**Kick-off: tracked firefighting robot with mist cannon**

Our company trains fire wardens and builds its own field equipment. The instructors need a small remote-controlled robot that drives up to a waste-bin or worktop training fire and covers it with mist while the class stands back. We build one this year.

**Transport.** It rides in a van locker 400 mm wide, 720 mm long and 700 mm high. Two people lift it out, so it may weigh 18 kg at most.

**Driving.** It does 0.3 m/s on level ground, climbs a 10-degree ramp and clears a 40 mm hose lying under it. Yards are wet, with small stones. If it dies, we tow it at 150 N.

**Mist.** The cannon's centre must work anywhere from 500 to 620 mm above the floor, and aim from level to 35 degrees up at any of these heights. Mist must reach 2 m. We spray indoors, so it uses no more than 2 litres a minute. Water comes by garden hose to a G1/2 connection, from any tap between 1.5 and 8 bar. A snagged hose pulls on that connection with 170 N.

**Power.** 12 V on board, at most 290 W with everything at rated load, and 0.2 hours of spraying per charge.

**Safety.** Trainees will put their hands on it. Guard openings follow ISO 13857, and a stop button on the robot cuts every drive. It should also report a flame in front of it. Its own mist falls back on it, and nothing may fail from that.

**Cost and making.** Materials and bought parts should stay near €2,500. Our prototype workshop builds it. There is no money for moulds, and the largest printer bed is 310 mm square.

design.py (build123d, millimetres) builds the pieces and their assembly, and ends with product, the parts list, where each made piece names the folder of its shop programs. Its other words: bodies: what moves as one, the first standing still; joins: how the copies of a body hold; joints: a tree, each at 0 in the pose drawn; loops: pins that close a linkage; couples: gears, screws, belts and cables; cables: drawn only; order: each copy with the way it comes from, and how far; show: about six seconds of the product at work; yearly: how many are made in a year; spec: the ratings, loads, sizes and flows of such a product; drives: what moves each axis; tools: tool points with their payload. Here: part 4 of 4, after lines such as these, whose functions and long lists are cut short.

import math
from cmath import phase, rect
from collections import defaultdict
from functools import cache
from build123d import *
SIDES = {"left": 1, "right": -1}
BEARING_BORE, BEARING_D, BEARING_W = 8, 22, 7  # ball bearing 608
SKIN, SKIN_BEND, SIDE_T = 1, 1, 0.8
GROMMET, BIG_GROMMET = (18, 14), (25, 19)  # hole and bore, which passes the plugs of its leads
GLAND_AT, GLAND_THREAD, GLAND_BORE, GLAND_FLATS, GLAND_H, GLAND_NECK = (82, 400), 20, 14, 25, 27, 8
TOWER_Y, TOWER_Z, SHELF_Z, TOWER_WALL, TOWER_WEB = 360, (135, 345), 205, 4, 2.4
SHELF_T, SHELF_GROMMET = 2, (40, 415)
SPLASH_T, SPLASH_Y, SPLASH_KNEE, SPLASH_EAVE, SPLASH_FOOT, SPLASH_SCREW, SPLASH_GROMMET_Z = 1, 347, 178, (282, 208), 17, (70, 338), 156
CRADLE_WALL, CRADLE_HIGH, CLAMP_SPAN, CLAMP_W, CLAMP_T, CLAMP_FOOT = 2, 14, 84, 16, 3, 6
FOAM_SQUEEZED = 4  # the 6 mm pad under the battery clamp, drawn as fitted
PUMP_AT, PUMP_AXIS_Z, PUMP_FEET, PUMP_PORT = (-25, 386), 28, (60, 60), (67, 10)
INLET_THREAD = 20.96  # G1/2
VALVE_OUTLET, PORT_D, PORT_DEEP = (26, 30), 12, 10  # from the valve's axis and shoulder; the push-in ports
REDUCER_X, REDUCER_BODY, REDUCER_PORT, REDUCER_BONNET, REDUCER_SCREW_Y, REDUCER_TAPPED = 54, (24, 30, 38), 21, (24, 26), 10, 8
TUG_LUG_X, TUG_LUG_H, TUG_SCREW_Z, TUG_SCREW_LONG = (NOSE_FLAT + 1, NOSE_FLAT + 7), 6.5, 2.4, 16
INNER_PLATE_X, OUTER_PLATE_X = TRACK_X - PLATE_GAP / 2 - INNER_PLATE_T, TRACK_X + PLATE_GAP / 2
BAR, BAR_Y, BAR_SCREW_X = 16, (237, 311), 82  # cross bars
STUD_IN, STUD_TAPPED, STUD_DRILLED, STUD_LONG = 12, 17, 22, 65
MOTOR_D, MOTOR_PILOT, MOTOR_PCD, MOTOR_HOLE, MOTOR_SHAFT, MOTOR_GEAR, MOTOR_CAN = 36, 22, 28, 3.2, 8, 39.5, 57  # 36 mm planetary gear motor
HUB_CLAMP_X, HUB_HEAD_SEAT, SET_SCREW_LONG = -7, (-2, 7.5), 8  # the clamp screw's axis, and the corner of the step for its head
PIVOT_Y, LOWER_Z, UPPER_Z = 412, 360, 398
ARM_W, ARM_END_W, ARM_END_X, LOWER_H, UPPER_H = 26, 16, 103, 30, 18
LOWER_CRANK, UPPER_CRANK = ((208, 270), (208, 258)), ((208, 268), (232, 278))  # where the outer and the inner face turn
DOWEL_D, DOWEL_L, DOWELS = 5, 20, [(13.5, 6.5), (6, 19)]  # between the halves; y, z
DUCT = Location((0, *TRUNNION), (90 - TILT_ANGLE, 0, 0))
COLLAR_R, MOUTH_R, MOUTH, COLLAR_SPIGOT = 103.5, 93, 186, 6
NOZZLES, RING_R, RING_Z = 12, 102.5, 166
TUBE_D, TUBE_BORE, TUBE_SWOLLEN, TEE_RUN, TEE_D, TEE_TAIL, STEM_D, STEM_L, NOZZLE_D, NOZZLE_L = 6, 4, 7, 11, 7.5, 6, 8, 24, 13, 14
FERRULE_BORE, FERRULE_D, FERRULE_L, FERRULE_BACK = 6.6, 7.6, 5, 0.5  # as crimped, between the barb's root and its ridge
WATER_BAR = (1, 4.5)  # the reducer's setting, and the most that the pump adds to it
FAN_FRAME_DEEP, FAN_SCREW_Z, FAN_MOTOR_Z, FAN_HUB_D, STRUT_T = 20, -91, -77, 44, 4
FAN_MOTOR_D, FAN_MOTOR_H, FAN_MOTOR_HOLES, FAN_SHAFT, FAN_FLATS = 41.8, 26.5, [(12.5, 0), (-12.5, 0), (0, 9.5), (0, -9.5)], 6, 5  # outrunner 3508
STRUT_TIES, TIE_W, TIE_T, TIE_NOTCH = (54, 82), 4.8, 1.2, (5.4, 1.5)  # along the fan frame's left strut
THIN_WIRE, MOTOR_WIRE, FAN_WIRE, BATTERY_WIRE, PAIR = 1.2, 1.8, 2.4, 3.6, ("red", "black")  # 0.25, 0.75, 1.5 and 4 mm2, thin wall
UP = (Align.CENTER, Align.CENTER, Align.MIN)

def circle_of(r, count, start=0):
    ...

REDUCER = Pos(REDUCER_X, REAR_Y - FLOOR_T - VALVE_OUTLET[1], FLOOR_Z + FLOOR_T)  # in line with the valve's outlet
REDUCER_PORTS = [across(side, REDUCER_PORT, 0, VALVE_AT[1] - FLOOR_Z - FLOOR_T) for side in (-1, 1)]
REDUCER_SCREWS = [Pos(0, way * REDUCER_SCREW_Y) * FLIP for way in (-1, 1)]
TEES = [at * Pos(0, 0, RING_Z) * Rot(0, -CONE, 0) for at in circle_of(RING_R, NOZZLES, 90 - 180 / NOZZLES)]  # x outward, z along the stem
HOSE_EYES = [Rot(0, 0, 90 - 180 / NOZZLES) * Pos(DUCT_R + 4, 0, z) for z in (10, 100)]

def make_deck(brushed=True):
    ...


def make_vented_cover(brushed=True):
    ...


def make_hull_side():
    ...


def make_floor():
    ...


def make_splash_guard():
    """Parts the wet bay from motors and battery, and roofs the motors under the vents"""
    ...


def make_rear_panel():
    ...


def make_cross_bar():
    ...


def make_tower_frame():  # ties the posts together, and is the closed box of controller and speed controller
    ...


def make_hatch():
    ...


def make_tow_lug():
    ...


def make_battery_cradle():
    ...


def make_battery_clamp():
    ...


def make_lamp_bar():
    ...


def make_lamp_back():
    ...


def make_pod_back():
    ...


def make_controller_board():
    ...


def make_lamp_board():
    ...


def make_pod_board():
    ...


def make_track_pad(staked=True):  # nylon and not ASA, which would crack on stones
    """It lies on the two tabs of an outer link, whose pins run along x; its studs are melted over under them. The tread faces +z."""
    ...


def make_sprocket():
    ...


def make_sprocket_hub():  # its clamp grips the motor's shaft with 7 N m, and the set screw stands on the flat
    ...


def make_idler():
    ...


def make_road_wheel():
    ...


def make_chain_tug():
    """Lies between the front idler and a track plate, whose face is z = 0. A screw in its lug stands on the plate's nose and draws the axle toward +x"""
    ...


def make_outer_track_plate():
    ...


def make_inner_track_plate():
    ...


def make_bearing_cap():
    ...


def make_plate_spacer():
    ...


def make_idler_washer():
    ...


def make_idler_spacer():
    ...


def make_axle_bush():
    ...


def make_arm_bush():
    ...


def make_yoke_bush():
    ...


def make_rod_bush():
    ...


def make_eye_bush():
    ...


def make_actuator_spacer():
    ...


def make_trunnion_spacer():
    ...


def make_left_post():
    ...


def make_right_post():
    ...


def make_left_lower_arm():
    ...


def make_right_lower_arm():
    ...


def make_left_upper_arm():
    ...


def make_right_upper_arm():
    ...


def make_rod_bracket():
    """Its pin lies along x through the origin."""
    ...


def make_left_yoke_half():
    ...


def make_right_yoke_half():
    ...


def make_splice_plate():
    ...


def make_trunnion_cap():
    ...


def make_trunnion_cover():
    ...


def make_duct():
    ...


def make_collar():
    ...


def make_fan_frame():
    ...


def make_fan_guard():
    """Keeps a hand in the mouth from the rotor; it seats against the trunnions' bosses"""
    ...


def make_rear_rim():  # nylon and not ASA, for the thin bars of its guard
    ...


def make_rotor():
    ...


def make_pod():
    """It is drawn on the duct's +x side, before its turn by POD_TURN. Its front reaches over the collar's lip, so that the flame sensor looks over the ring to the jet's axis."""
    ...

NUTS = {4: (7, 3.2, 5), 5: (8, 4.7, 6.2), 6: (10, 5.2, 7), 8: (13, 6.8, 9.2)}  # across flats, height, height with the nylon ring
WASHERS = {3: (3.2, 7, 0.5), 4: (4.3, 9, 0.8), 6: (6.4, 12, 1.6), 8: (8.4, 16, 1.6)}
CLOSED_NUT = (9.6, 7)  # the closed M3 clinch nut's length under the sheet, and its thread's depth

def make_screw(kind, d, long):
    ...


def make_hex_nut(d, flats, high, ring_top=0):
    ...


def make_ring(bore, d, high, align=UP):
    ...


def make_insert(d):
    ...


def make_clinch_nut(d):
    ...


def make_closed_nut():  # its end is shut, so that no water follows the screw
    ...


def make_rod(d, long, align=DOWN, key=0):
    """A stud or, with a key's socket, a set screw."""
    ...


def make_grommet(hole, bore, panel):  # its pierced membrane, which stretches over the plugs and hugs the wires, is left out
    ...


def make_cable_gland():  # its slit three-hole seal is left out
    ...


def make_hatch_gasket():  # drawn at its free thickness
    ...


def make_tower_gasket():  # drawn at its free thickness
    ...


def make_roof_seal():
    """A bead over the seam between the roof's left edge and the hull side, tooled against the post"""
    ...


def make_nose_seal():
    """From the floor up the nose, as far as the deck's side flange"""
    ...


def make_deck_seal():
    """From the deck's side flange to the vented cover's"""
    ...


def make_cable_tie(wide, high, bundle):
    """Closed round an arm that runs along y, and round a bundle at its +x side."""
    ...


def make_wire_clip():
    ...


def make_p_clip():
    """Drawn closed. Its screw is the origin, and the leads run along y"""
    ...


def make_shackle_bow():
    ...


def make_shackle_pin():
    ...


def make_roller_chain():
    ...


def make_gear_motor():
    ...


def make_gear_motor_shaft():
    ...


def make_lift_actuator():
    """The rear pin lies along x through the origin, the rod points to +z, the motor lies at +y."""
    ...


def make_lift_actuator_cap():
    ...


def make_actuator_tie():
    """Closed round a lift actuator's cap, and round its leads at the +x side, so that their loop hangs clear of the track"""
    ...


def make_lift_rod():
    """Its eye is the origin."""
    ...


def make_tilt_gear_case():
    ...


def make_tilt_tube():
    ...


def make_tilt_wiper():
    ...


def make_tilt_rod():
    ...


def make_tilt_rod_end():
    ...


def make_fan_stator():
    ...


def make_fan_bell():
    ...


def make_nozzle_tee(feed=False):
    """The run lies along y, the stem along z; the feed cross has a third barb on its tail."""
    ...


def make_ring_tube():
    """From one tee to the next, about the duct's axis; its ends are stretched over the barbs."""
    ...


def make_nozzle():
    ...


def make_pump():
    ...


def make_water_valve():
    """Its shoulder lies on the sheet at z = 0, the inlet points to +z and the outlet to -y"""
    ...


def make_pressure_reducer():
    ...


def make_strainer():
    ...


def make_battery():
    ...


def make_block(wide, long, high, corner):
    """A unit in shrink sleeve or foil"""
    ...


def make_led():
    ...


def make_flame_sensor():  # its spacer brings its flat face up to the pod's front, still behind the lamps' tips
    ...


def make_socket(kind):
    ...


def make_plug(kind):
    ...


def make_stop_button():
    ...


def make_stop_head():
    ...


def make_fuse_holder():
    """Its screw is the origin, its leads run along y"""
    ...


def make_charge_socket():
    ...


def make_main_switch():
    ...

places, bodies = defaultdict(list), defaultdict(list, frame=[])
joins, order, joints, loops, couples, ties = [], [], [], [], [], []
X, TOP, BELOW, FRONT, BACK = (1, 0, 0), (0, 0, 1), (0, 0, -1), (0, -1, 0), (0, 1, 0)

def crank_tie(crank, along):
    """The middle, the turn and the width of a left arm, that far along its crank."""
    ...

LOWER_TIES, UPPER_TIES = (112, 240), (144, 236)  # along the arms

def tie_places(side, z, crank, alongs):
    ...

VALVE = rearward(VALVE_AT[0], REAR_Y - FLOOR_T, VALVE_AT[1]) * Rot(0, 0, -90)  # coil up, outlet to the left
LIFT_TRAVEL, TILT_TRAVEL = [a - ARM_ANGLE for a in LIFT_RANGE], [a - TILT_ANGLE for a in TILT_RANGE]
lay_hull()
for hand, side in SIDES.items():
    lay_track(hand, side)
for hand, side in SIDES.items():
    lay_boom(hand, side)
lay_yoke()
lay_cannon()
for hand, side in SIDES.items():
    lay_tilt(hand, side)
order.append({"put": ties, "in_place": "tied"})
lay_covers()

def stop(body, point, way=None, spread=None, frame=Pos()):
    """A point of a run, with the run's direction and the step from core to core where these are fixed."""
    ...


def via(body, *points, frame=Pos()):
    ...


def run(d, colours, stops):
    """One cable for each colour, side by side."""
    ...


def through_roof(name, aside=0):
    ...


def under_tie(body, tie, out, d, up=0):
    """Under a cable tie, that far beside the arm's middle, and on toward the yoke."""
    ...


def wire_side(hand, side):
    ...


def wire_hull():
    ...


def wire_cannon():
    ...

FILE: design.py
def plumb():
    inlet, outlet = [(PUMP_PORT[0] - PORT_DEEP, way * PUMP_PORT[1], PUMP_AXIS_Z) for way in (1, -1)]
    pump, tie = places["Pump"][0], tie_places(-1, UPPER_Z, UPPER_CRANK, UPPER_TIES)[0]
    high, low = [REDUCER * port for port in REDUCER_PORTS]
    run(TUBE_D, ["black"], stop("frame", (0, PORT_DEEP - VALVE_OUTLET[0], -VALVE_OUTLET[1]), FRONT, frame=VALVE) + stop("frame", (0, 0, -PORT_DEEP), BELOW, frame=high))
    run(TUBE_D, ["black"], [stop("frame", (0, 0, z), TOP, frame=low)[0] for z in (-PORT_DEEP, 1)] + stop("frame", (96, 416, 94), FRONT) + stop("frame", (76, 396, 94), (-1, 0, 0))
        + [stop("frame", inlet, (-1, 0, 0), frame=pump * Pos(x, 0))[0] for x in (11, 0)])
    run(TUBE_D, ["black"], [stop("frame", outlet, X, frame=pump * Pos(x, 0))[0] for x in (0, 11)]
        + stop("frame", (65, 372, 115), TOP) + stop("frame", (43, 366, 136), (-1, 0, 0)) + stop("frame", (-48, 358, 136), (-1, 0, 0))
        + stop("frame", (-72, 354, 160), TOP) + stop("frame", (-72, 342, 328), TOP) + stop("frame", (-72, 363, 348.5), BACK) + stop("frame", (-72, 400, 348.5), BACK)
        + through_roof("hose") + via("frame", (-80, 402, 408))
        + via("right upper arm", (ARM_W / 2 + 10, 55, 1), frame=tie) + under_tie("right upper arm", tie, ARM_W / 2 + 4.6, TUBE_D)
        + via("right upper arm", (-112, 259, 484), (-116, 282, 526), (-124, 336, 536), (-128, 383, 541))
        + via("duct", (-128, 41, -284), (-122, 68, -247), (-95, 96, -216), (-50, 116, -188), (5, 122, -140), (27, 115, -72), frame=DUCT)
        + [stop("duct", (0, 0, 0), TOP, frame=DUCT * at)[0] for at in HOSE_EYES + [TEES[0] * Pos(0, 0, z) for z in (-22, -TEE_TAIL)]])


cables = []
for hand, side in SIDES.items():
    wire_side(hand, side)
wire_hull()
wire_cannon()
plumb()


if __name__ == "__main__":
    def copies(name, piece):
        return [at * piece for at in places[name]]

    pad, led = make_track_pad(), make_led()
    assembly = Compound(children=[
        *copies("Deck", make_deck()),  # Deck
        *copies("Vented cover", make_vented_cover()),  # Vented cover
        *copies("Hull side", make_hull_side()),  # Hull side
        *copies("Rear panel", make_rear_panel()),  # Rear panel
        *copies("Floor", make_floor()),  # Floor
        *copies("Splash guard", make_splash_guard()),  # Splash guard
        *copies("Cross bar", make_cross_bar()),  # Cross bar
        *copies("Tower frame", make_tower_frame()),  # Tower frame
        *copies("Hatch", make_hatch()),  # Hatch
        *copies("Tow lug", make_tow_lug()),  # Tow lug
        *copies("Battery cradle", make_battery_cradle()),  # Battery cradle
        *copies("Battery clamp", make_battery_clamp()),  # Battery clamp
        *copies("Lamp bar", make_lamp_bar()),  # Lamp bar
        *copies("Lamp back", make_lamp_back()),  # Lamp back
        *copies("Controller board", make_controller_board()),  # Controller board
        *copies("Lamp board", make_lamp_board()),  # Lamp board
        *copies("Pod board", make_pod_board()),  # Pod board
        *copies("White track pad", pad),  # White track pad
        *copies("Blue track pad", pad),  # Blue track pad
        *copies("Black track pad", pad),  # Black track pad
        *copies("Sprocket", make_sprocket()),  # Sprocket
        *copies("Sprocket hub", make_sprocket_hub()),  # Sprocket hub
        *copies("Idler", make_idler()),  # Idler
        *copies("Road wheel", make_road_wheel()),  # Road wheel
        *copies("Outer track plate", make_outer_track_plate()),  # Outer track plate
        *copies("Inner track plate", make_inner_track_plate()),  # Inner track plate
        *copies("Bearing cap", make_bearing_cap()),  # Bearing cap
        *copies("Plate spacer", make_plate_spacer()),  # Plate spacer
        *copies("Idler washer", make_idler_washer()),  # Idler washer
        *copies("Chain tug", make_chain_tug()),  # Chain tug
        *copies("Idler spacer", make_idler_spacer()),  # Idler spacer
        *copies("Axle bush", make_axle_bush()),  # Axle bush
        *copies("Left post", make_left_post()),  # Left post
        *copies("Right post", make_right_post()),  # Right post
        *copies("Left lower arm", make_left_lower_arm()),  # Left lower arm
        *copies("Right lower arm", make_right_lower_arm()),  # Right lower arm
        *copies("Left upper arm", make_left_upper_arm()),  # Left upper arm
        *copies("Right upper arm", make_right_upper_arm()),  # Right upper arm
        *copies("Rod bracket", make_rod_bracket()),  # Rod bracket
        *copies("Arm bush", make_arm_bush()),  # Arm bush
        *copies("Yoke bush", make_yoke_bush()),  # Yoke bush
        *copies("Rod bush", make_rod_bush()),  # Rod bush
        *copies("Eye bush", make_eye_bush()),  # Eye bush
        *copies("Actuator spacer", make_actuator_spacer()),  # Actuator spacer
        *copies("Left yoke half", make_left_yoke_half()),  # Left yoke half
        *copies("Right yoke half", make_right_yoke_half()),  # Right yoke half
        *copies("Splice plate", make_splice_plate()),  # Splice plate
        *copies("Trunnion cap", make_trunnion_cap()),  # Trunnion cap
        *copies("Trunnion cover", make_trunnion_cover()),  # Trunnion cover
        *copies("Trunnion spacer", make_trunnion_spacer()),  # Trunnion spacer
        *copies("Duct", make_duct()),  # Duct
        *copies("Collar", make_collar()),  # Collar
        *copies("Fan guard", make_fan_guard()),  # Fan guard
        *copies("Fan frame", make_fan_frame()),  # Fan frame
        *copies("Rear rim", make_rear_rim()),  # Rear rim
        *copies("Rotor", make_rotor()),  # Rotor
        *copies("Pod", make_pod()),  # Pod
        *copies("Pod back", make_pod_back()),  # Pod back
        *copies("Skin screw", make_screw("ISO4762", 3, 6)),  # Skin screw
        *copies("Black screw", make_screw("ISO4762", 3, 8)),  # Black screw
        *copies("Cap screw", make_screw("ISO4762", 3, 12)),  # Cap screw
        *copies("Motor screw", make_screw("ISO7380", 3, 8)),  # Motor screw
        *copies("Rim screw", make_screw("ISO7380", 3, 10)),  # Rim screw
        *copies("Frame screw", make_screw("ISO7380", 4, 10)),  # Frame screw
        *copies("Bracket screw", make_screw("ISO7380", 4, 8)),  # Bracket screw
        *copies("Lug screw", make_screw("ISO7380", 4, 10)),  # Lug screw
        *copies("Pump screw", make_screw("ISO7380", 4, 12)),  # Pump screw
        *copies("Splice screw", make_screw("ISO4762", 4, 10)),  # Splice screw
        *copies("Clamp screw", make_screw("ISO4762", 4, 16)),  # Clamp screw
        *copies("Bell screw", make_screw("ISO4762", 3, 8)),  # Bell screw
        *copies("Tilt eye screw", make_screw("ISO4762", 3, 16)),  # Tilt eye screw
        *copies("Tilt foot screw", make_screw("ISO7380", 4, 25)),  # Tilt foot screw
        *copies("Battery screw", make_screw("ISO4762", 4, 25)),  # Battery screw
        *copies("Floor screw", make_screw("ISO7380", 5, 12)),  # Floor screw
        *copies("Axle screw", make_screw("ISO4762", 5, 50)),  # Axle screw
        *copies("Yoke screw", make_screw("ISO7380", 6, 35)),  # Yoke screw
        *copies("Rod bolt", make_screw("ISO4762", 5, 35)),  # Rod bolt
        *copies("Pivot bolt", make_screw("ISO4762", 6, 70)),  # Pivot bolt
        *copies("Idler bolt", make_screw("ISO4762", 8, 55)),  # Idler bolt
        *copies("Trunnion bolt", make_screw("ISO4762", 8, 45)),  # Trunnion bolt
        *copies("Pod screw", make_screw("TAPPING", 2.2, 9.5)),  # Pod screw
        *copies("Lamp screw", make_screw("TAPPING", 2.9, 9.5)),  # Lamp screw
        *copies("Fuse screw", make_screw("TAPPING", 2.9, 9.5)),  # Fuse screw
        *copies("Keeper screw", make_screw("TAPPING", 2.9, 6.5)),  # Keeper screw
        *copies("Set screw", make_rod(5, SET_SCREW_LONG, key=2.5)),  # Set screw
        *copies("Tension screw", make_rod(4, TUG_SCREW_LONG, key=2)),  # Tension screw
        *copies("Stud", make_rod(8, STUD_LONG)),  # Stud
        *copies("Lock nut M4", make_hex_nut(4, *NUTS[4])),  # Lock nut M4
        *copies("Lock nut M5", make_hex_nut(5, *NUTS[5])),  # Lock nut M5
        *copies("Lock nut M6", make_hex_nut(6, *NUTS[6])),  # Lock nut M6
        *copies("Lock nut M8", make_hex_nut(8, *NUTS[8])),  # Lock nut M8
        *copies("Pivot nut", make_hex_nut(6, *NUTS[6])),  # Pivot nut
        *copies("Washer M3", make_ring(*WASHERS[3])),  # Washer M3
        *copies("Washer M4", make_ring(*WASHERS[4])),  # Washer M4
        *copies("Washer M6", make_ring(*WASHERS[6])),  # Washer M6
        *copies("Washer M8", make_ring(*WASHERS[8])),  # Washer M8
        *copies("Insert M3", make_insert(3)),  # Insert M3
        *copies("Insert M4", make_insert(4)),  # Insert M4
        *copies("Yoke dowel", make_rod(DOWEL_D, DOWEL_L, UP)),  # Yoke dowel
        *copies("Clinch nut M3", make_clinch_nut(3)),  # Clinch nut M3
        *copies("Clinch nut M4", make_clinch_nut(4)),  # Clinch nut M4
        *copies("Closed nut", make_closed_nut()),  # Closed nut
        *copies("Bearing inner ring", make_ring(BEARING_BORE, 12.5, BEARING_W)),  # Bearing inner ring
        *copies("Bearing outer ring", make_ring(13.1, BEARING_D, BEARING_W)),  # Bearing outer ring
        *copies("Roof grommet", make_grommet(*GROMMET, SKIN)),  # Roof grommet
        *copies("Side grommet", make_grommet(*GROMMET, SIDE_T)),  # Side grommet
        *copies("Shelf grommet", make_grommet(*BIG_GROMMET, SHELF_T)),  # Shelf grommet
        *copies("Tower grommet", make_grommet(*GROMMET, TOWER_WEB)),  # Tower grommet
        *copies("Guard grommet", make_grommet(*BIG_GROMMET, SPLASH_T)),  # Guard grommet
        *copies("Cable gland", make_cable_gland()),  # Cable gland
        *copies("Gland nut", make_hex_nut(GLAND_THREAD, 26, 6)),  # Gland nut
        *copies("Hatch gasket", make_hatch_gasket()),  # Hatch gasket
        *copies("Tower gasket", make_tower_gasket()),  # Tower gasket

        *copies("Roof seal", make_roof_seal()),  # Roof seal
        *copies("Nose seal", make_nose_seal()),  # Nose seal
        *copies("Deck seal", make_deck_seal()),  # Deck seal
        *copies("Lower arm tie", make_cable_tie(ARM_W, LOWER_H, 2)),  # Lower arm tie
        *copies("Lower crank tie", make_cable_tie(crank_tie(LOWER_CRANK, LOWER_TIES[1])[2], LOWER_H, 2)),  # Lower crank tie
        *copies("Upper arm tie", make_cable_tie(ARM_W, UPPER_H, FAN_WIRE + 0.2)),  # Upper arm tie
        *copies("Hose tie", make_cable_tie(ARM_W, UPPER_H, 7.8)),  # Hose tie
        *copies("Wire clip", make_wire_clip()),  # Wire clip
        *copies("Upper crank tie", make_cable_tie(crank_tie(UPPER_CRANK, UPPER_TIES[1])[2], UPPER_H, 2)),  # Upper crank tie
        *copies("Strut tie", make_cable_tie(STRUT_T, FAN_FRAME_DEEP - TIE_NOTCH[1], FAN_WIRE + 0.1)),  # Strut tie
        *copies("Actuator tie", make_actuator_tie()),  # Actuator tie
        *copies("Lead clip", make_p_clip()),  # Lead clip
        *copies("Shackle", make_shackle_bow()),  # Shackle
        *copies("Shackle pin", make_shackle_pin()),  # Shackle pin
        *copies("Roller chain", make_roller_chain()),  # Roller chain
        *copies("Socket XH2", make_socket("XH2")),  # Socket XH2
        *copies("Plug XH2", make_plug("XH2")),  # Plug XH2
        *copies("Socket XH3", make_socket("XH3")),  # Socket XH3
        *copies("Plug XH3", make_plug("XH3")),  # Plug XH3
        *copies("Socket XH4", make_socket("XH4")),  # Socket XH4
        *copies("Plug XH4", make_plug("XH4")),  # Plug XH4
        *copies("Socket PH2", make_socket("PH2")),  # Socket PH2
        *copies("Plug PH2", make_plug("PH2")),  # Plug PH2
        *copies("Socket PH3", make_socket("PH3")),  # Socket PH3
        *copies("Plug PH3", make_plug("PH3")),  # Plug PH3
        *copies("Socket XA2", make_socket("XA2")),  # Socket XA2
        *copies("Plug XA2", make_plug("XA2")),  # Plug XA2
        *copies("Socket VH2", make_socket("VH2")),  # Socket VH2
        *copies("Plug VH2", make_plug("VH2")),  # Plug VH2
        *copies("Socket MR30", make_socket("MR30")),  # Socket MR30
        *copies("Plug MR30", make_plug("MR30")),  # Plug MR30
        *copies("Socket XT30", make_socket("XT30")),  # Socket XT30
        *copies("Plug XT30", make_plug("XT30")),  # Plug XT30
        *copies("Socket XT60", make_socket("XT60")),  # Socket XT60
        *copies("Plug XT60", make_plug("XT60")),  # Plug XT60
        *copies("Gear motor", make_gear_motor()),  # Gear motor
        *copies("Gear motor shaft", make_gear_motor_shaft()),  # Gear motor shaft
        *copies("Lift actuator", make_lift_actuator()),  # Lift actuator
        *copies("Lift actuator cap", make_lift_actuator_cap()),  # Lift actuator cap
        *copies("Lift rod", make_lift_rod()),  # Lift rod
        *copies("Tilt gear case", make_tilt_gear_case()),  # Tilt gear case
        *copies("Tilt tube", make_tilt_tube()),  # Tilt tube
        *copies("Tilt wiper", make_tilt_wiper()),  # Tilt wiper
        *copies("Tilt rod", make_tilt_rod()),  # Tilt rod
        *copies("Tilt rod end", make_tilt_rod_end()),  # Tilt rod end
        *copies("Fan stator", make_fan_stator()),  # Fan stator
        *copies("Fan bell", make_fan_bell()),  # Fan bell
        *copies("Nozzle tee", make_nozzle_tee()),  # Nozzle tee
        *copies("Feed cross", make_nozzle_tee(feed=True)),  # Feed cross
        *copies("Ring tube", make_ring_tube()),  # Ring tube
        *copies("Ferrule", make_ring(FERRULE_BORE, FERRULE_D, FERRULE_L)),  # Ferrule
        *copies("Nozzle", make_nozzle()),  # Nozzle
        *copies("Pump", make_pump()),  # Pump
        *copies("Water valve", make_water_valve()),  # Water valve
        *copies("Pressure reducer", make_pressure_reducer()),  # Pressure reducer
        *copies("Valve nut", make_hex_nut(INLET_THREAD, 27, 5)),  # Valve nut
        *copies("Strainer", make_strainer()),  # Strainer
        *copies("Battery", make_battery()),  # Battery
        *copies("Battery pad", make_block(40, CLAMP_W, FOAM_SQUEEZED, 1)),  # Battery pad
        *copies("Speed controller", make_block(45, 24, 9, 3)),  # Speed controller
        *copies("Aerial", make_block(12, 40, 1.2, 1)),  # Aerial
        *copies("Blue lamp", led),  # Blue lamp
        *copies("White lamp", led),  # White lamp
        *copies("Red lamp", led),  # Red lamp
        *copies("Flame sensor", make_flame_sensor()),  # Flame sensor
        *copies("Stop button", make_stop_button()),  # Stop button
        *copies("Stop head", make_stop_head()),  # Stop head
        *copies("Stop nut", make_hex_nut(16, 19, 4)),  # Stop nut
        *copies("Fuse holder", make_fuse_holder()),  # Fuse holder
        *copies("Charge socket", make_charge_socket()),  # Charge socket
        *copies("Socket nut", make_hex_nut(8, 11, 2)),  # Socket nut
        *copies("Main switch", make_main_switch()),  # Main switch
    ])


def made(folder, material, finish, **more):
    return {"folder": folder, "material": material, "finish": finish, **more}


def standard(name, finish, **more):
    return {"bought": name, "finish": finish, **more}


def bought(name, material, finish, grams, **more):
    return {"bought": name, "material": material, "finish": finish, "grams": grams, **more}


def thread(male, d, pitch, start, end):
    return {"male": male, "d": d, "pitch": pitch, "from": tuple(start), "to": tuple(end)}


GALVANISED, ALUMINIUM = "galvanised steel DX51D", "aluminium 6061-T6"
WHITE, BLACK, GREY, TEAL, BLUE_ZINC = "#f2f0ec plastic", "#17181c plastic", "#74858f plastic", "#19c2ac plastic", "#3f6ea8 paint"
GEAR_MOTOR = "brushed gear motor 12 V 30 W with 36 mm planetary gearbox 100:1, 60 rpm, 3 N m"
LIFT_ACTUATOR = "electric linear actuator 12 V 30 W, 500 N, 20 mm/s, stroke 100, IP54, with end switches and 10k stroke potentiometer, linear to 0.25%"
TILT_ACTUATOR = "miniature electric linear actuator 12 V 4 W, 64 N at 0.3 A, 12 mm/s, stroke 50, IP54, with end switches"
FAN_MOTOR = "brushless outrunner motor 3508, 580 KV, 12 V 100 W, shaft M6 with flats"
STOP_BUTTON = "emergency stop button 16 mm, 30 mm head, twist release, 1 NC, solder tabs"
SHACKLE = "D shackle 6 mm with screw pin"
CABLE_TIE = bought("cable tie 4.8 x 200, nylon, 220 N", "PA6", BLACK, 1, flexible=True)
BAR_THREADS = [thread(False, 8, 1.25, (side * INNER_PLATE_X, 0, 0), (side * (INNER_PLATE_X - STUD_TAPPED), 0, 0)) for side in (-1, 1)]
BAR_THREADS += [thread(False, 5, 0.8, (side * BAR_SCREW_X, 0, BAR / 2), (side * BAR_SCREW_X, 0, -BAR / 2)) for side in (-1, 1)]
STEM_THREAD = thread(False, 5, 0.8, (0, 0, STEM_L), (0, 0, STEM_L - 7))

product = {
    "name": "Tracked firefighting robot with mist cannon",
    "yearly": 1,
    "pieces": {
        "Deck": made("deck", GALVANISED, "zinc steel"),
        "Vented cover": made("vented_cover", GALVANISED, "zinc steel"),
        "Hull side": made("hull_side", GALVANISED, "zinc steel"),
        "Rear panel": made("rear_panel", "aluminium 5052-H32", "aluminium"),
        "Floor": made("floor", "aluminium 5052-H32", "aluminium"),
        "Splash guard": made("splash_guard", "aluminium 5052-H32", "aluminium"),
        "Cross bar": made("cross_bar", ALUMINIUM, "aluminium", threads=BAR_THREADS),
        "Tower frame": made("tower_frame", "PETG", BLACK),
        "Hatch": made("hatch", "ASA", WHITE),
        "Tow lug": made("tow_lug", "ASA", BLACK),
        "Battery cradle": made("battery_cradle", "PETG", BLACK),
        "Battery clamp": made("battery_clamp", "PETG", BLACK),
        "Lamp bar": made("lamp_bar", "PETG", BLACK),
        "Lamp back": made("lamp_back", "PETG", BLACK),
        "Controller board": made("controller_board", "FR4", "green plastic"),
        "Lamp board": made("lamp_board", "FR4", "green plastic"),
        "Pod board": made("pod_board", "FR4", "green plastic"),
        "White track pad": made("track_pad", "PA12", WHITE, set=True),
        "Blue track pad": made("track_pad", "PA12", "#1a2fc4 plastic", set=True),
        "Black track pad": made("track_pad", "PA12", BLACK, set=True),
        "Sprocket": made("sprocket", "ASA", TEAL),
        "Sprocket hub": made("sprocket_hub", ALUMINIUM, "aluminium"),
        "Idler": made("idler", "ASA", BLACK),
        "Road wheel": made("road_wheel", "ASA", BLACK),
        "Outer track plate": made("outer_track_plate", ALUMINIUM, "aluminium"),
        "Inner track plate": made("inner_track_plate", ALUMINIUM, "aluminium"),
        "Bearing cap": made("bearing_cap", "ASA", TEAL),
        "Plate spacer": made("plate_spacer", ALUMINIUM, "aluminium"),
        "Idler washer": made("idler_washer", ALUMINIUM, "aluminium"),
        "Chain tug": made("chain_tug", "stainless steel 303", "stainless steel", threads=[thread(False, 4, 0.7, *[(x, 0, TUG_SCREW_Z) for x in TUG_LUG_X[::-1]])]),
        "Idler spacer": made("idler_spacer", ALUMINIUM, "aluminium"),
        "Axle bush": made("axle_bush", ALUMINIUM, "aluminium"),
        "Left post": made("left_post", "ASA", GREY),
        "Right post": made("right_post", "ASA", GREY),
        "Left lower arm": made("left_lower_arm", "ASA", GREY),
        "Right lower arm": made("right_lower_arm", "ASA", GREY),
        "Left upper arm": made("left_upper_arm", "ASA", GREY),
        "Right upper arm": made("right_upper_arm", "ASA", GREY),
        "Rod bracket": made("rod_bracket", GALVANISED, "zinc steel"),
        "Arm bush": made("arm_bush", "brass C360", "brass"),
        "Yoke bush": made("yoke_bush", "brass C360", "brass"),
        "Rod bush": made("rod_bush", "brass C360", "brass"),
        "Eye bush": made("eye_bush", "brass C360", "brass"),
        "Actuator spacer": made("actuator_spacer", ALUMINIUM, "aluminium"),
        "Left yoke half": made("left_yoke_half", "ASA", WHITE),
        "Right yoke half": made("right_yoke_half", "ASA", WHITE),
        "Splice plate": made("splice_plate", "ASA", BLACK),
        "Trunnion cap": made("trunnion_cap", "ASA", WHITE),
        "Trunnion cover": made("trunnion_cover", "ASA", WHITE),
        "Trunnion spacer": made("trunnion_spacer", ALUMINIUM, "aluminium"),
        "Duct": made("duct", "ASA", "#d8101c paint"),
        "Collar": made("collar", "ASA", BLACK),
        "Fan guard": made("fan_guard", "PA12", BLACK),
        "Fan frame": made("fan_frame", "PA12", WHITE),
        "Rear rim": made("rear_rim", "PA12", WHITE),
        "Rotor": made("rotor", "PA12", BLACK),
        "Pod": made("pod", "PETG", BLACK),
        "Pod back": made("pod_back", "PETG", BLACK),
        "Skin screw": standard("ISO4762 M3x6", "blackened steel", material="stainless steel"),
        "Black screw": standard("ISO4762 M3x8", "blackened steel", material="stainless steel"),
        "Cap screw": standard("ISO4762 M3x12", "blackened steel", material="stainless steel"),
        "Motor screw": standard("ISO7380 M3x8", "stainless steel"),
        "Rim screw": standard("ISO7380 M3x10", "stainless steel"),
        "Frame screw": standard("ISO7380 M4x10", "stainless steel"),
        "Bracket screw": standard("ISO7380 M4x8", "stainless steel"),
        "Lug screw": standard("ISO7380 M4x10", "blackened steel", material="stainless steel"),
        "Pump screw": standard("ISO7380 M4x12", "stainless steel"),
        "Splice screw": standard("ISO4762 M4x10", "blackened steel", material="stainless steel"),
        "Clamp screw": standard("ISO4762 M4x16", "zinc steel"),
        "Bell screw": standard("ISO4762 M3x8", "stainless steel"),
        "Tilt eye screw": standard("ISO4762 M3x16", "stainless steel"),
        "Tilt foot screw": standard("ISO7380 M4x25", "stainless steel"),
        "Battery screw": standard("ISO4762 M4x25", "stainless steel"),
        "Floor screw": standard("ISO7380 M5x12", "stainless steel"),
        "Axle screw": standard("ISO4762 M5x50", "stainless steel"),
        "Yoke screw": standard("ISO7380 M6x35", "white paint"),
        "Rod bolt": standard("ISO4762 M5x35", "stainless steel"),
        "Pivot bolt": standard("ISO4762 M6x70", BLUE_ZINC),
        "Idler bolt": standard("ISO4762 M8x55", "blackened steel", material="stainless steel"),
        "Trunnion bolt": standard("ISO4762 M8x45", "stainless steel"),
        "Pod screw": standard("TAPPING 2.2x9.5", "stainless steel"),
        "Lamp screw": standard("TAPPING 2.9x9.5", "stainless steel"),
        "Fuse screw": standard("TAPPING 2.9x9.5", "stainless steel"),
        "Keeper screw": standard("TAPPING 2.9x6.5", "stainless steel"),
        "Set screw": standard("ISO4026 M5x8", "stainless steel"),
        "Tension screw": standard("ISO4026 M4x16", "stainless steel"),
        "Stud": standard("ROD M8x65", "stainless steel"),
        "Lock nut M4": standard("ISO10511 M4", "stainless steel"),
        "Lock nut M5": standard("ISO7040 M5", "stainless steel"),
        "Lock nut M6": standard("ISO7040 M6", "stainless steel"),
        "Lock nut M8": standard("ISO7040 M8", "stainless steel"),
        "Pivot nut": standard("ISO7040 M6", BLUE_ZINC),
        "Washer M3": standard("ISO7089 M3", "stainless steel"),
        "Washer M4": standard("ISO7089 M4", "stainless steel"),
        "Washer M6": standard("ISO7089 M6", "stainless steel"),
        "Washer M8": standard("ISO7089 M8", "stainless steel"),
        "Insert M3": standard("INSERT M3x5", "brass"),
        "Insert M4": standard("INSERT M4x5", "brass"),
        "Yoke dowel": standard("ISO2338 5x20", "stainless steel"),
        "Clinch nut M3": standard("CLINCH M3", "stainless steel"),
        "Clinch nut M4": standard("CLINCH M4", "stainless steel"),
        "Closed nut": bought("closed clinch nut M3, 9.6 long", "stainless steel", "stainless steel", 2, threads=[thread(False, 3, 0.5, (0, 0, -0.9), (0, 0, CLOSED_NUT[1]))]),
        "Bearing inner ring": standard("BEARING 608", "steel"),
        "Bearing outer ring": standard("BEARING 608", "steel"),
        "Roof grommet": bought("rubber membrane grommet for an 18 mm hole, 18 x 14, 1 mm panel", "rubber", "black rubber", 1.3, flexible=True),
        "Side grommet": bought("rubber membrane grommet for an 18 mm hole, 18 x 14, 0.8 mm panel", "rubber", "black rubber", 1.3, flexible=True),
        "Shelf grommet": bought("rubber membrane grommet for a 25 mm hole, 25 x 19, 2 mm panel", "rubber", "black rubber", 2.4, flexible=True),
        "Tower grommet": bought("rubber membrane grommet for an 18 mm hole, 18 x 14, 2.4 mm panel", "rubber", "black rubber", 1.5, flexible=True),
        "Guard grommet": bought("rubber membrane grommet for a 25 mm hole, 25 x 19, 1 mm panel", "rubber", "black rubber", 2.2, flexible=True),
        "Cable gland": bought("cable gland M20x1.5, nylon, with slit three-hole seal", "PA6", BLACK, 11, threads=[thread(True, GLAND_THREAD, 1.5, (0, 0, 0), (0, 0, -GLAND_NECK))]),
        "Gland nut": bought("panel nut M20x1.5", "PA6", BLACK, 2, threads=[thread(False, GLAND_THREAD, 1.5, (0, 0, 0), (0, 0, 6))]),
        "Hatch gasket": bought("self-adhesive EPDM foam sealing tape, 4 wide, 1.5 thick", "foam", "black rubber", 0.6),
        "Tower gasket": bought("self-adhesive EPDM foam sealing tape, 4 wide, 1.5 thick", "foam", "black rubber", 0.7),
        "Roof seal": bought("bead of neutral-cure silicone sealant, clear", "silicone", "clear", 0.6),
        "Nose seal": bought("bead of neutral-cure silicone sealant, clear", "silicone", "clear", 2.7),
        "Deck seal": bought("bead of neutral-cure silicone sealant, clear", "silicone", "clear", 0.4),
        "Lower arm tie": CABLE_TIE,
        "Lower crank tie": CABLE_TIE,
        "Upper arm tie": CABLE_TIE,
        "Hose tie": CABLE_TIE,
        "Wire clip": bought("self-adhesive wire clip 7 x 8, nylon", "PA6", BLACK, 0.1),
        "Upper crank tie": CABLE_TIE,
        "Strut tie": CABLE_TIE,
        "Actuator tie": CABLE_TIE,
        "Lead clip": bought("nylon P-clip 5 mm, 10 wide, M4, black", "PA6", BLACK, 0.6, flexible=True),
        "Shackle": bought(SHACKLE, "steel", "zinc steel", 20, threads=[thread(False, 6, 1, (-7.75, 0, 0), (-13.25, 0, 0))]),
        "Shackle pin": bought(SHACKLE, "steel", "zinc steel", 8, threads=[thread(True, 6, 1, (-6, 0, 0), (-13.75, 0, 0))]),
        "Roller chain": bought("roller chain 06B-1, 92 pitches, riveted endless, K1 attachments on both sides of every outer link", "steel", "steel", 416),
        "Socket XH2": bought("JST XH 2-pole 3 A board connector, keyed", "PA6", WHITE, 0.2),
        "Plug XH2": bought("JST XH 2-pole 3 A wire connector, keyed", "PA6", WHITE, 0.2),
        "Socket XH3": bought("JST XH 3-pole 3 A board connector, keyed", "PA6", WHITE, 0.3),
        "Plug XH3": bought("JST XH 3-pole 3 A wire connector, keyed", "PA6", WHITE, 0.3),
        "Socket XH4": bought("JST XH 4-pole 3 A board connector, keyed", "PA6", WHITE, 0.4),
        "Plug XH4": bought("JST XH 4-pole 3 A wire connector, keyed", "PA6", WHITE, 0.4),
        "Socket PH2": bought("JST PH 2-pole 2 A board connector, keyed", "PA6", WHITE, 0.1),
        "Plug PH2": bought("JST PH 2-pole 2 A wire connector, keyed", "PA6", WHITE, 0.1),
        "Socket PH3": bought("JST PH 3-pole 2 A board connector, keyed", "PA6", WHITE, 0.15),
        "Plug PH3": bought("JST PH 3-pole 2 A wire connector, keyed", "PA6", WHITE, 0.15),
        "Socket XA2": bought("JST XA 2-pole 3 A board connector, keyed", "PA6", WHITE, 0.3),
        "Plug XA2": bought("JST XA 2-pole 3 A wire connector, keyed", "PA6", WHITE, 0.3),
        "Socket VH2": bought("JST VH 2-pole 10 A board connector, keyed", "PA6", WHITE, 0.7),
        "Plug VH2": bought("JST VH 2-pole 10 A wire connector, keyed", "PA6", WHITE, 0.7),
        "Socket MR30": bought("MR30 3-pole 15 A connector, female, keyed", "PA6", "yellow plastic", 1.2),
        "Plug MR30": bought("MR30 3-pole 15 A connector, male, keyed", "PA6", "yellow plastic", 1.2),
        "Socket XT30": bought("XT30 2-pole 15 A board connector, keyed", "PA6", "yellow plastic", 1),
        "Plug XT30": bought("XT30 2-pole 15 A wire connector, keyed", "PA6", "yellow plastic", 1),
        "Socket XT60": bought("XT60 2-pole 30 A board connector, keyed", "PA6", "yellow plastic", 3.5),
        "Plug XT60": bought("XT60 2-pole 30 A wire connector, keyed", "PA6", "yellow plastic", 3.5),
        "Gear motor": bought(GEAR_MOTOR, "steel and zinc", "steel", 397, threads=[thread(False, 3, 0.5, at.position, at.position - Vector(0, 0, 7)) for at in circle_of(MOTOR_PCD / 2, 4, 45)]),
        "Gear motor shaft": bought(GEAR_MOTOR, "steel C45", "steel", 11),
        "Lift actuator": bought(LIFT_ACTUATOR, "aluminium and zinc", "aluminium", 660),
        "Lift actuator cap": bought(LIFT_ACTUATOR, "PA6", BLACK, 8),
        "Lift rod": bought(LIFT_ACTUATOR, "aluminium", "aluminium", 110),
        "Tilt gear case": bought(TILT_ACTUATOR, "PA6-GF30", BLACK, 26),
        "Tilt tube": bought(TILT_ACTUATOR, "aluminium", "aluminium", 9),
        "Tilt wiper": bought(TILT_ACTUATOR, "PA6", BLACK, 0.3),
        "Tilt rod": bought(TILT_ACTUATOR, "aluminium", "aluminium", 8),
        "Tilt rod end": bought(TILT_ACTUATOR, "PA6-GF30", BLACK, 1.2),
        "Fan stator": bought(FAN_MOTOR, "aluminium, steel and copper", "black anodised", 46, threads=[thread(False, 3, 0.5, (*at, 0), (*at, 3.5)) for at in FAN_MOTOR_HOLES]),
        "Fan bell": bought(FAN_MOTOR, "aluminium and steel", "grey anodised", 36, threads=[thread(True, FAN_SHAFT, 1, (0, 0, FAN_MOTOR_H), (0, 0, FAN_MOTOR_H + 15))]),
        "Nozzle tee": bought("misting tee, barbed for tube of 4 mm bore, M5 nozzle stem, 8 bar", "acetal (POM)", BLACK, 2, threads=[STEM_THREAD]),
        "Feed cross": bought("misting cross, barbed for tube of 4 mm bore, M5 nozzle stem, 8 bar", "acetal (POM)", BLACK, 2.2, threads=[STEM_THREAD]),
        "Ring tube": bought("polyurethane tube 6 x 4, 10 bar, cut to 43", "TPU", BLACK, 0.8, flexible=True),
        "Ferrule": bought("crimp ferrule for 6 mm tube, 5 long", "aluminium", "black anodised", 0.15),
        "Nozzle": bought("mist nozzle M5, orifice 0.4, 0.12 l/min at 5 bar", "brass", "chrome", 11, threads=[thread(True, 5, 0.8, (0, 0, 0), (0, 0, -5))]),
        "Pump": bought("diaphragm water pump 12 V 36 W, 2 l/min, with built-in bypass valve set to a rise of 4.5 bar, sealed motor and leads, push-in ports for 6 mm tube", "PA6-GF30 and steel", BLACK, 430),
        "Water valve": bought("solenoid water valve 12 V 5 W, closed at rest, potted coil with leads, G1/2 inlet, 6 mm push-in outlet, 8 bar", "acetal (POM)", WHITE, 95, threads=[thread(True, INLET_THREAD, 1.814, (0, 0, 0), (0, 0, 17))]),
        "Pressure reducer": bought("miniature water pressure reducer, preset to 1 bar, 10 bar inlet, 3 l/min, tight at no flow, push-in ports for 6 mm tube", "brass and acetal", GREY, 70,
                                   threads=[thread(False, 3, 0.5, at.position, at.position + Vector(0, 0, REDUCER_TAPPED)) for at in REDUCER_SCREWS]),
        "Valve nut": bought("back nut G1/2", "acetal (POM)", WHITE, 3, threads=[thread(False, INLET_THREAD, 1.814, (0, 0, 0), (0, 0, 5))]),
        "Strainer": bought("hose connector G1/2 with 100 mesh strainer and sealing washer", "acetal (POM)", GREY, 15, threads=[thread(False, INLET_THREAD, 1.814, (0, 0, 0), (0, 0, 10))]),
        "Battery": bought("sealed lead-acid battery 12 V 7 Ah, 151 x 65 x 94, 6.3 mm tabs", "lead and ABS", "dark grey plastic", 2200),
        "Battery pad": bought("self-adhesive EPDM foam pad 40 x 16 x 6", "foam", "black rubber", 0.6),
        "Speed controller": bought("brushless speed controller 12 V 20 A", "FR4 in shrink sleeve", "blue plastic", 25),
        "Aerial": bought("self-adhesive aerial 2.4 GHz with U.FL lead", "FR4", BLACK, 2),
        "Blue lamp": bought("blue LED 5 mm, 20 mA, leads cropped", "epoxy", "#27408b plastic", 0.3),
        "White lamp": bought("white LED 5 mm, 20 mA, leads cropped", "epoxy", WHITE, 0.3),
        "Red lamp": bought("red LED 5 mm, 20 mA, leads cropped", "epoxy", "red plastic", 0.3),
        "Flame sensor": bought("infrared photodiode SFH 203 PFA, 5 mm, flat top with daylight filter, on a 2 mm spacer, leads cropped", "epoxy", BLACK, 0.3),
        "Stop button": bought(STOP_BUTTON, "PA6", BLACK, 10, threads=[thread(True, 16, 1, (0, 0, 0), (0, 0, -10))]),
        "Stop head": bought(STOP_BUTTON, "PA6", "red plastic", 6),
        "Stop nut": bought("panel nut M16x1", "PA6", BLACK, 1.5, threads=[thread(False, 16, 1, (0, 0, 0), (0, 0, 4))]),
        "Fuse holder": bought("splashproof in-line blade fuse holder with cap and mounting ear, 4 mm2 leads, 30 A fuse", "PVC", BLACK, 14),
        "Charge socket": standard("JACK 5.5x2.1", "nickel"),
        "Socket nut": bought("panel nut M8x1", "brass", "nickel", 1, threads=[thread(False, 8, 1, (0, 0, 0), (0, 0, 2))]),
        "Main switch": standard("SWITCH rocker", BLACK),
    },
    "bodies": dict(bodies),
    "joins": joins,
    "joints": joints,
    "loops": loops,
    "couples": couples,
    "drives": [
        *[{"joint": f"{hand} track", "by": [f"Gear motor-{k}", f"Gear motor shaft-{k}"], "rated": 3, "peak": 5, "speed": 360} for k, hand in enumerate(SIDES, 1)],
        {"joint": "lift", "by": ["Lift actuator-1", "Lift rod-1"], "rated": 84, "peak": 84, "speed": 10, "brake": True},  # both actuators, on their shortest lever of 84 mm
        {"joint": "tilt", "by": ["Tilt gear case-1", "Tilt rod-1"], "rated": 8, "peak": 8, "speed": 10, "brake": True},  # both actuators, on 65 mm
        {"joint": "fan", "by": ["Fan stator-1", "Fan bell-1"], "rated": 0.13, "peak": 0.2, "speed": 36000},  # at full throttle the rotor asks 0.12 N m and blows 1000 m3/h
    ],
    # Rails: battery 12 V through the 30 A fuse on the battery clamp, 4 mm2 to the XT60: 23 A with all at rated load, 30 A with all at their limits;
    #   logic, lamps and valve 12 V, 0.8 A through the 1.1 A fuse and the main switch; 3.3 V, 0.5 A from converter U3;
    #   drives 12 V, 29 A at most, behind relay K1 (30 A), whose coil the stop button and the controller can each drop.
    #   Diode D4 (5 A) across the relay's contact returns to the battery what the track motors generate in tow.
    # Track motors, 2.5 A: a DRV8874 bridge each (6 A) that limits them to 4.1 A, which is 5 N m; 5 A fuses; 0.75 mm2 pairs from "left track" and "right track".
    # Lift actuators: a DRV8874 bridge each that limits them to just above what lifting draws, 2.5 A at most, and reports the current; 4 A fuses; 0.75 mm2 pairs from "left lift" and
    #   "right lift" through the side grommets. Their potentiometers come in on "left stroke" and "right stroke", between end resistors and through filters,
    #   to the 12-bit converter U10; each is scaled between its end switches. The controller slows the one that leads, and stops both at 1 mm between them.
    # Tilt actuators, 0.1 A at work and 0.4 A stalled: a DRV8876 bridge each that limits them to their rated 0.3 A and reports the current to U10; 0.5 A fuses;
    #   0.25 mm2 pairs from "left tilt" and "right tilt" along the lower arms. Once they have started, the controller stops both when either takes over 0.2 A,
    #   or one takes none for 0.1 s. Any of the six bridges at its limit pulls JAM, an input of U1.
    #   All four actuators have their end switches inside and hold by their lead screws; there are no other brakes.
    # Fan, 8 A, 12 A peak: 15 A fuse, speed controller (20 A) on "fan supply" (XT30) and "fan signal", three 1.5 mm2 phases from its MR30 plug along the left upper arm,
    #   through the clip on the left prong and the notch in the bell's flank, and tied along a strut of the fan frame.
    # Pump, 3 A through a 5 A fuse, and valve, 0.4 A: a low-side switch each, pairs from "pump" and "valve". The stop button cuts the valve directly.
    # Lamp bar, 75 mA, and pod lamps, 17 mA: one low-side switch. A pair from "lamp bar"; pod lamps and
    #   flame sensor (flicker amplifier U4 to an input of U1): four cores from "pod" along the right upper arm.
    # Stop button, main switch and charge socket: pairs from "stop", "main switch" and "charger". Aerial: coax from U1 through the roof to the left post.
    # Lamp bar (PH, 2 poles), fan signal (PH, 3 poles, the middle one empty) and charger (XA) each have a plug of their own kind.
    #   Battery, pump, fan supply and fan signal have their black lead on pin 1.
    # Water, 6 mm tube: valve, reducer and pump in the drained bay under the shelf; then in one length outside the tower frame to the roof grommet,
    #   right upper arm, loop, top of the duct, feed cross. On any tap from 1.5 to 8 bar the pump gives 5.5 bar at most; the nozzles take 1.45 l/min
    #   at 5.1 bar, and the pump's bypass the rest.
    "cables": cables,
    "order": order,
    "tools": [{"on": "Collar-1", "at": tuple((DUCT * Pos(0, 0, MOUTH)).position), "payload_kg": 0.1}],  # the water in ring and hose, and the hose's pull
    "show": [
        {"move": {"lift": LIFT_TRAVEL[0], "tilt": TILT_TRAVEL[0]}, "seconds": 1.2},
        {"move": {"left track": 270, "right track": 270}, "seconds": 1.3},
        {"move": {"lift": LIFT_TRAVEL[1], "tilt": TILT_TRAVEL[1]}, "light": True, "seconds": 1.5},
        {"move": {"fan": 2160, "tilt": -10}, "light": True, "seconds": 1.2, "steady": True},
        {"move": {"fan": 3600, "tilt": 0, "lift": 0}, "light": True, "seconds": 0.8, "steady": True},
    ],
    "spec": {
        "size": [360, 616, 795],
        "grams": 16000,
        "volts": 12,
        "watts": 290,
        "mates": [["Water valve-1", "G1/2"]],
        "run_hours": 0.2,  # while it sprays
        "loads": [{"on": "Tow lug-1", "newtons": 150, "way": FRONT}, {"on": "Water valve-1", "newtons": 170, "way": BACK}],  # its own weight in tow; the hose caught at full traction
        "flows": [{"of": "water", "bar": sum(WATER_BAR), "bore": 2, "in": tuple((DUCT * TEES[0] * Pos(0, 0, -9)).position), "out": tuple((DUCT * TEES[NOZZLES // 2] * Pos(0, 0, STEM_L + 5)).position)}],
    },
}
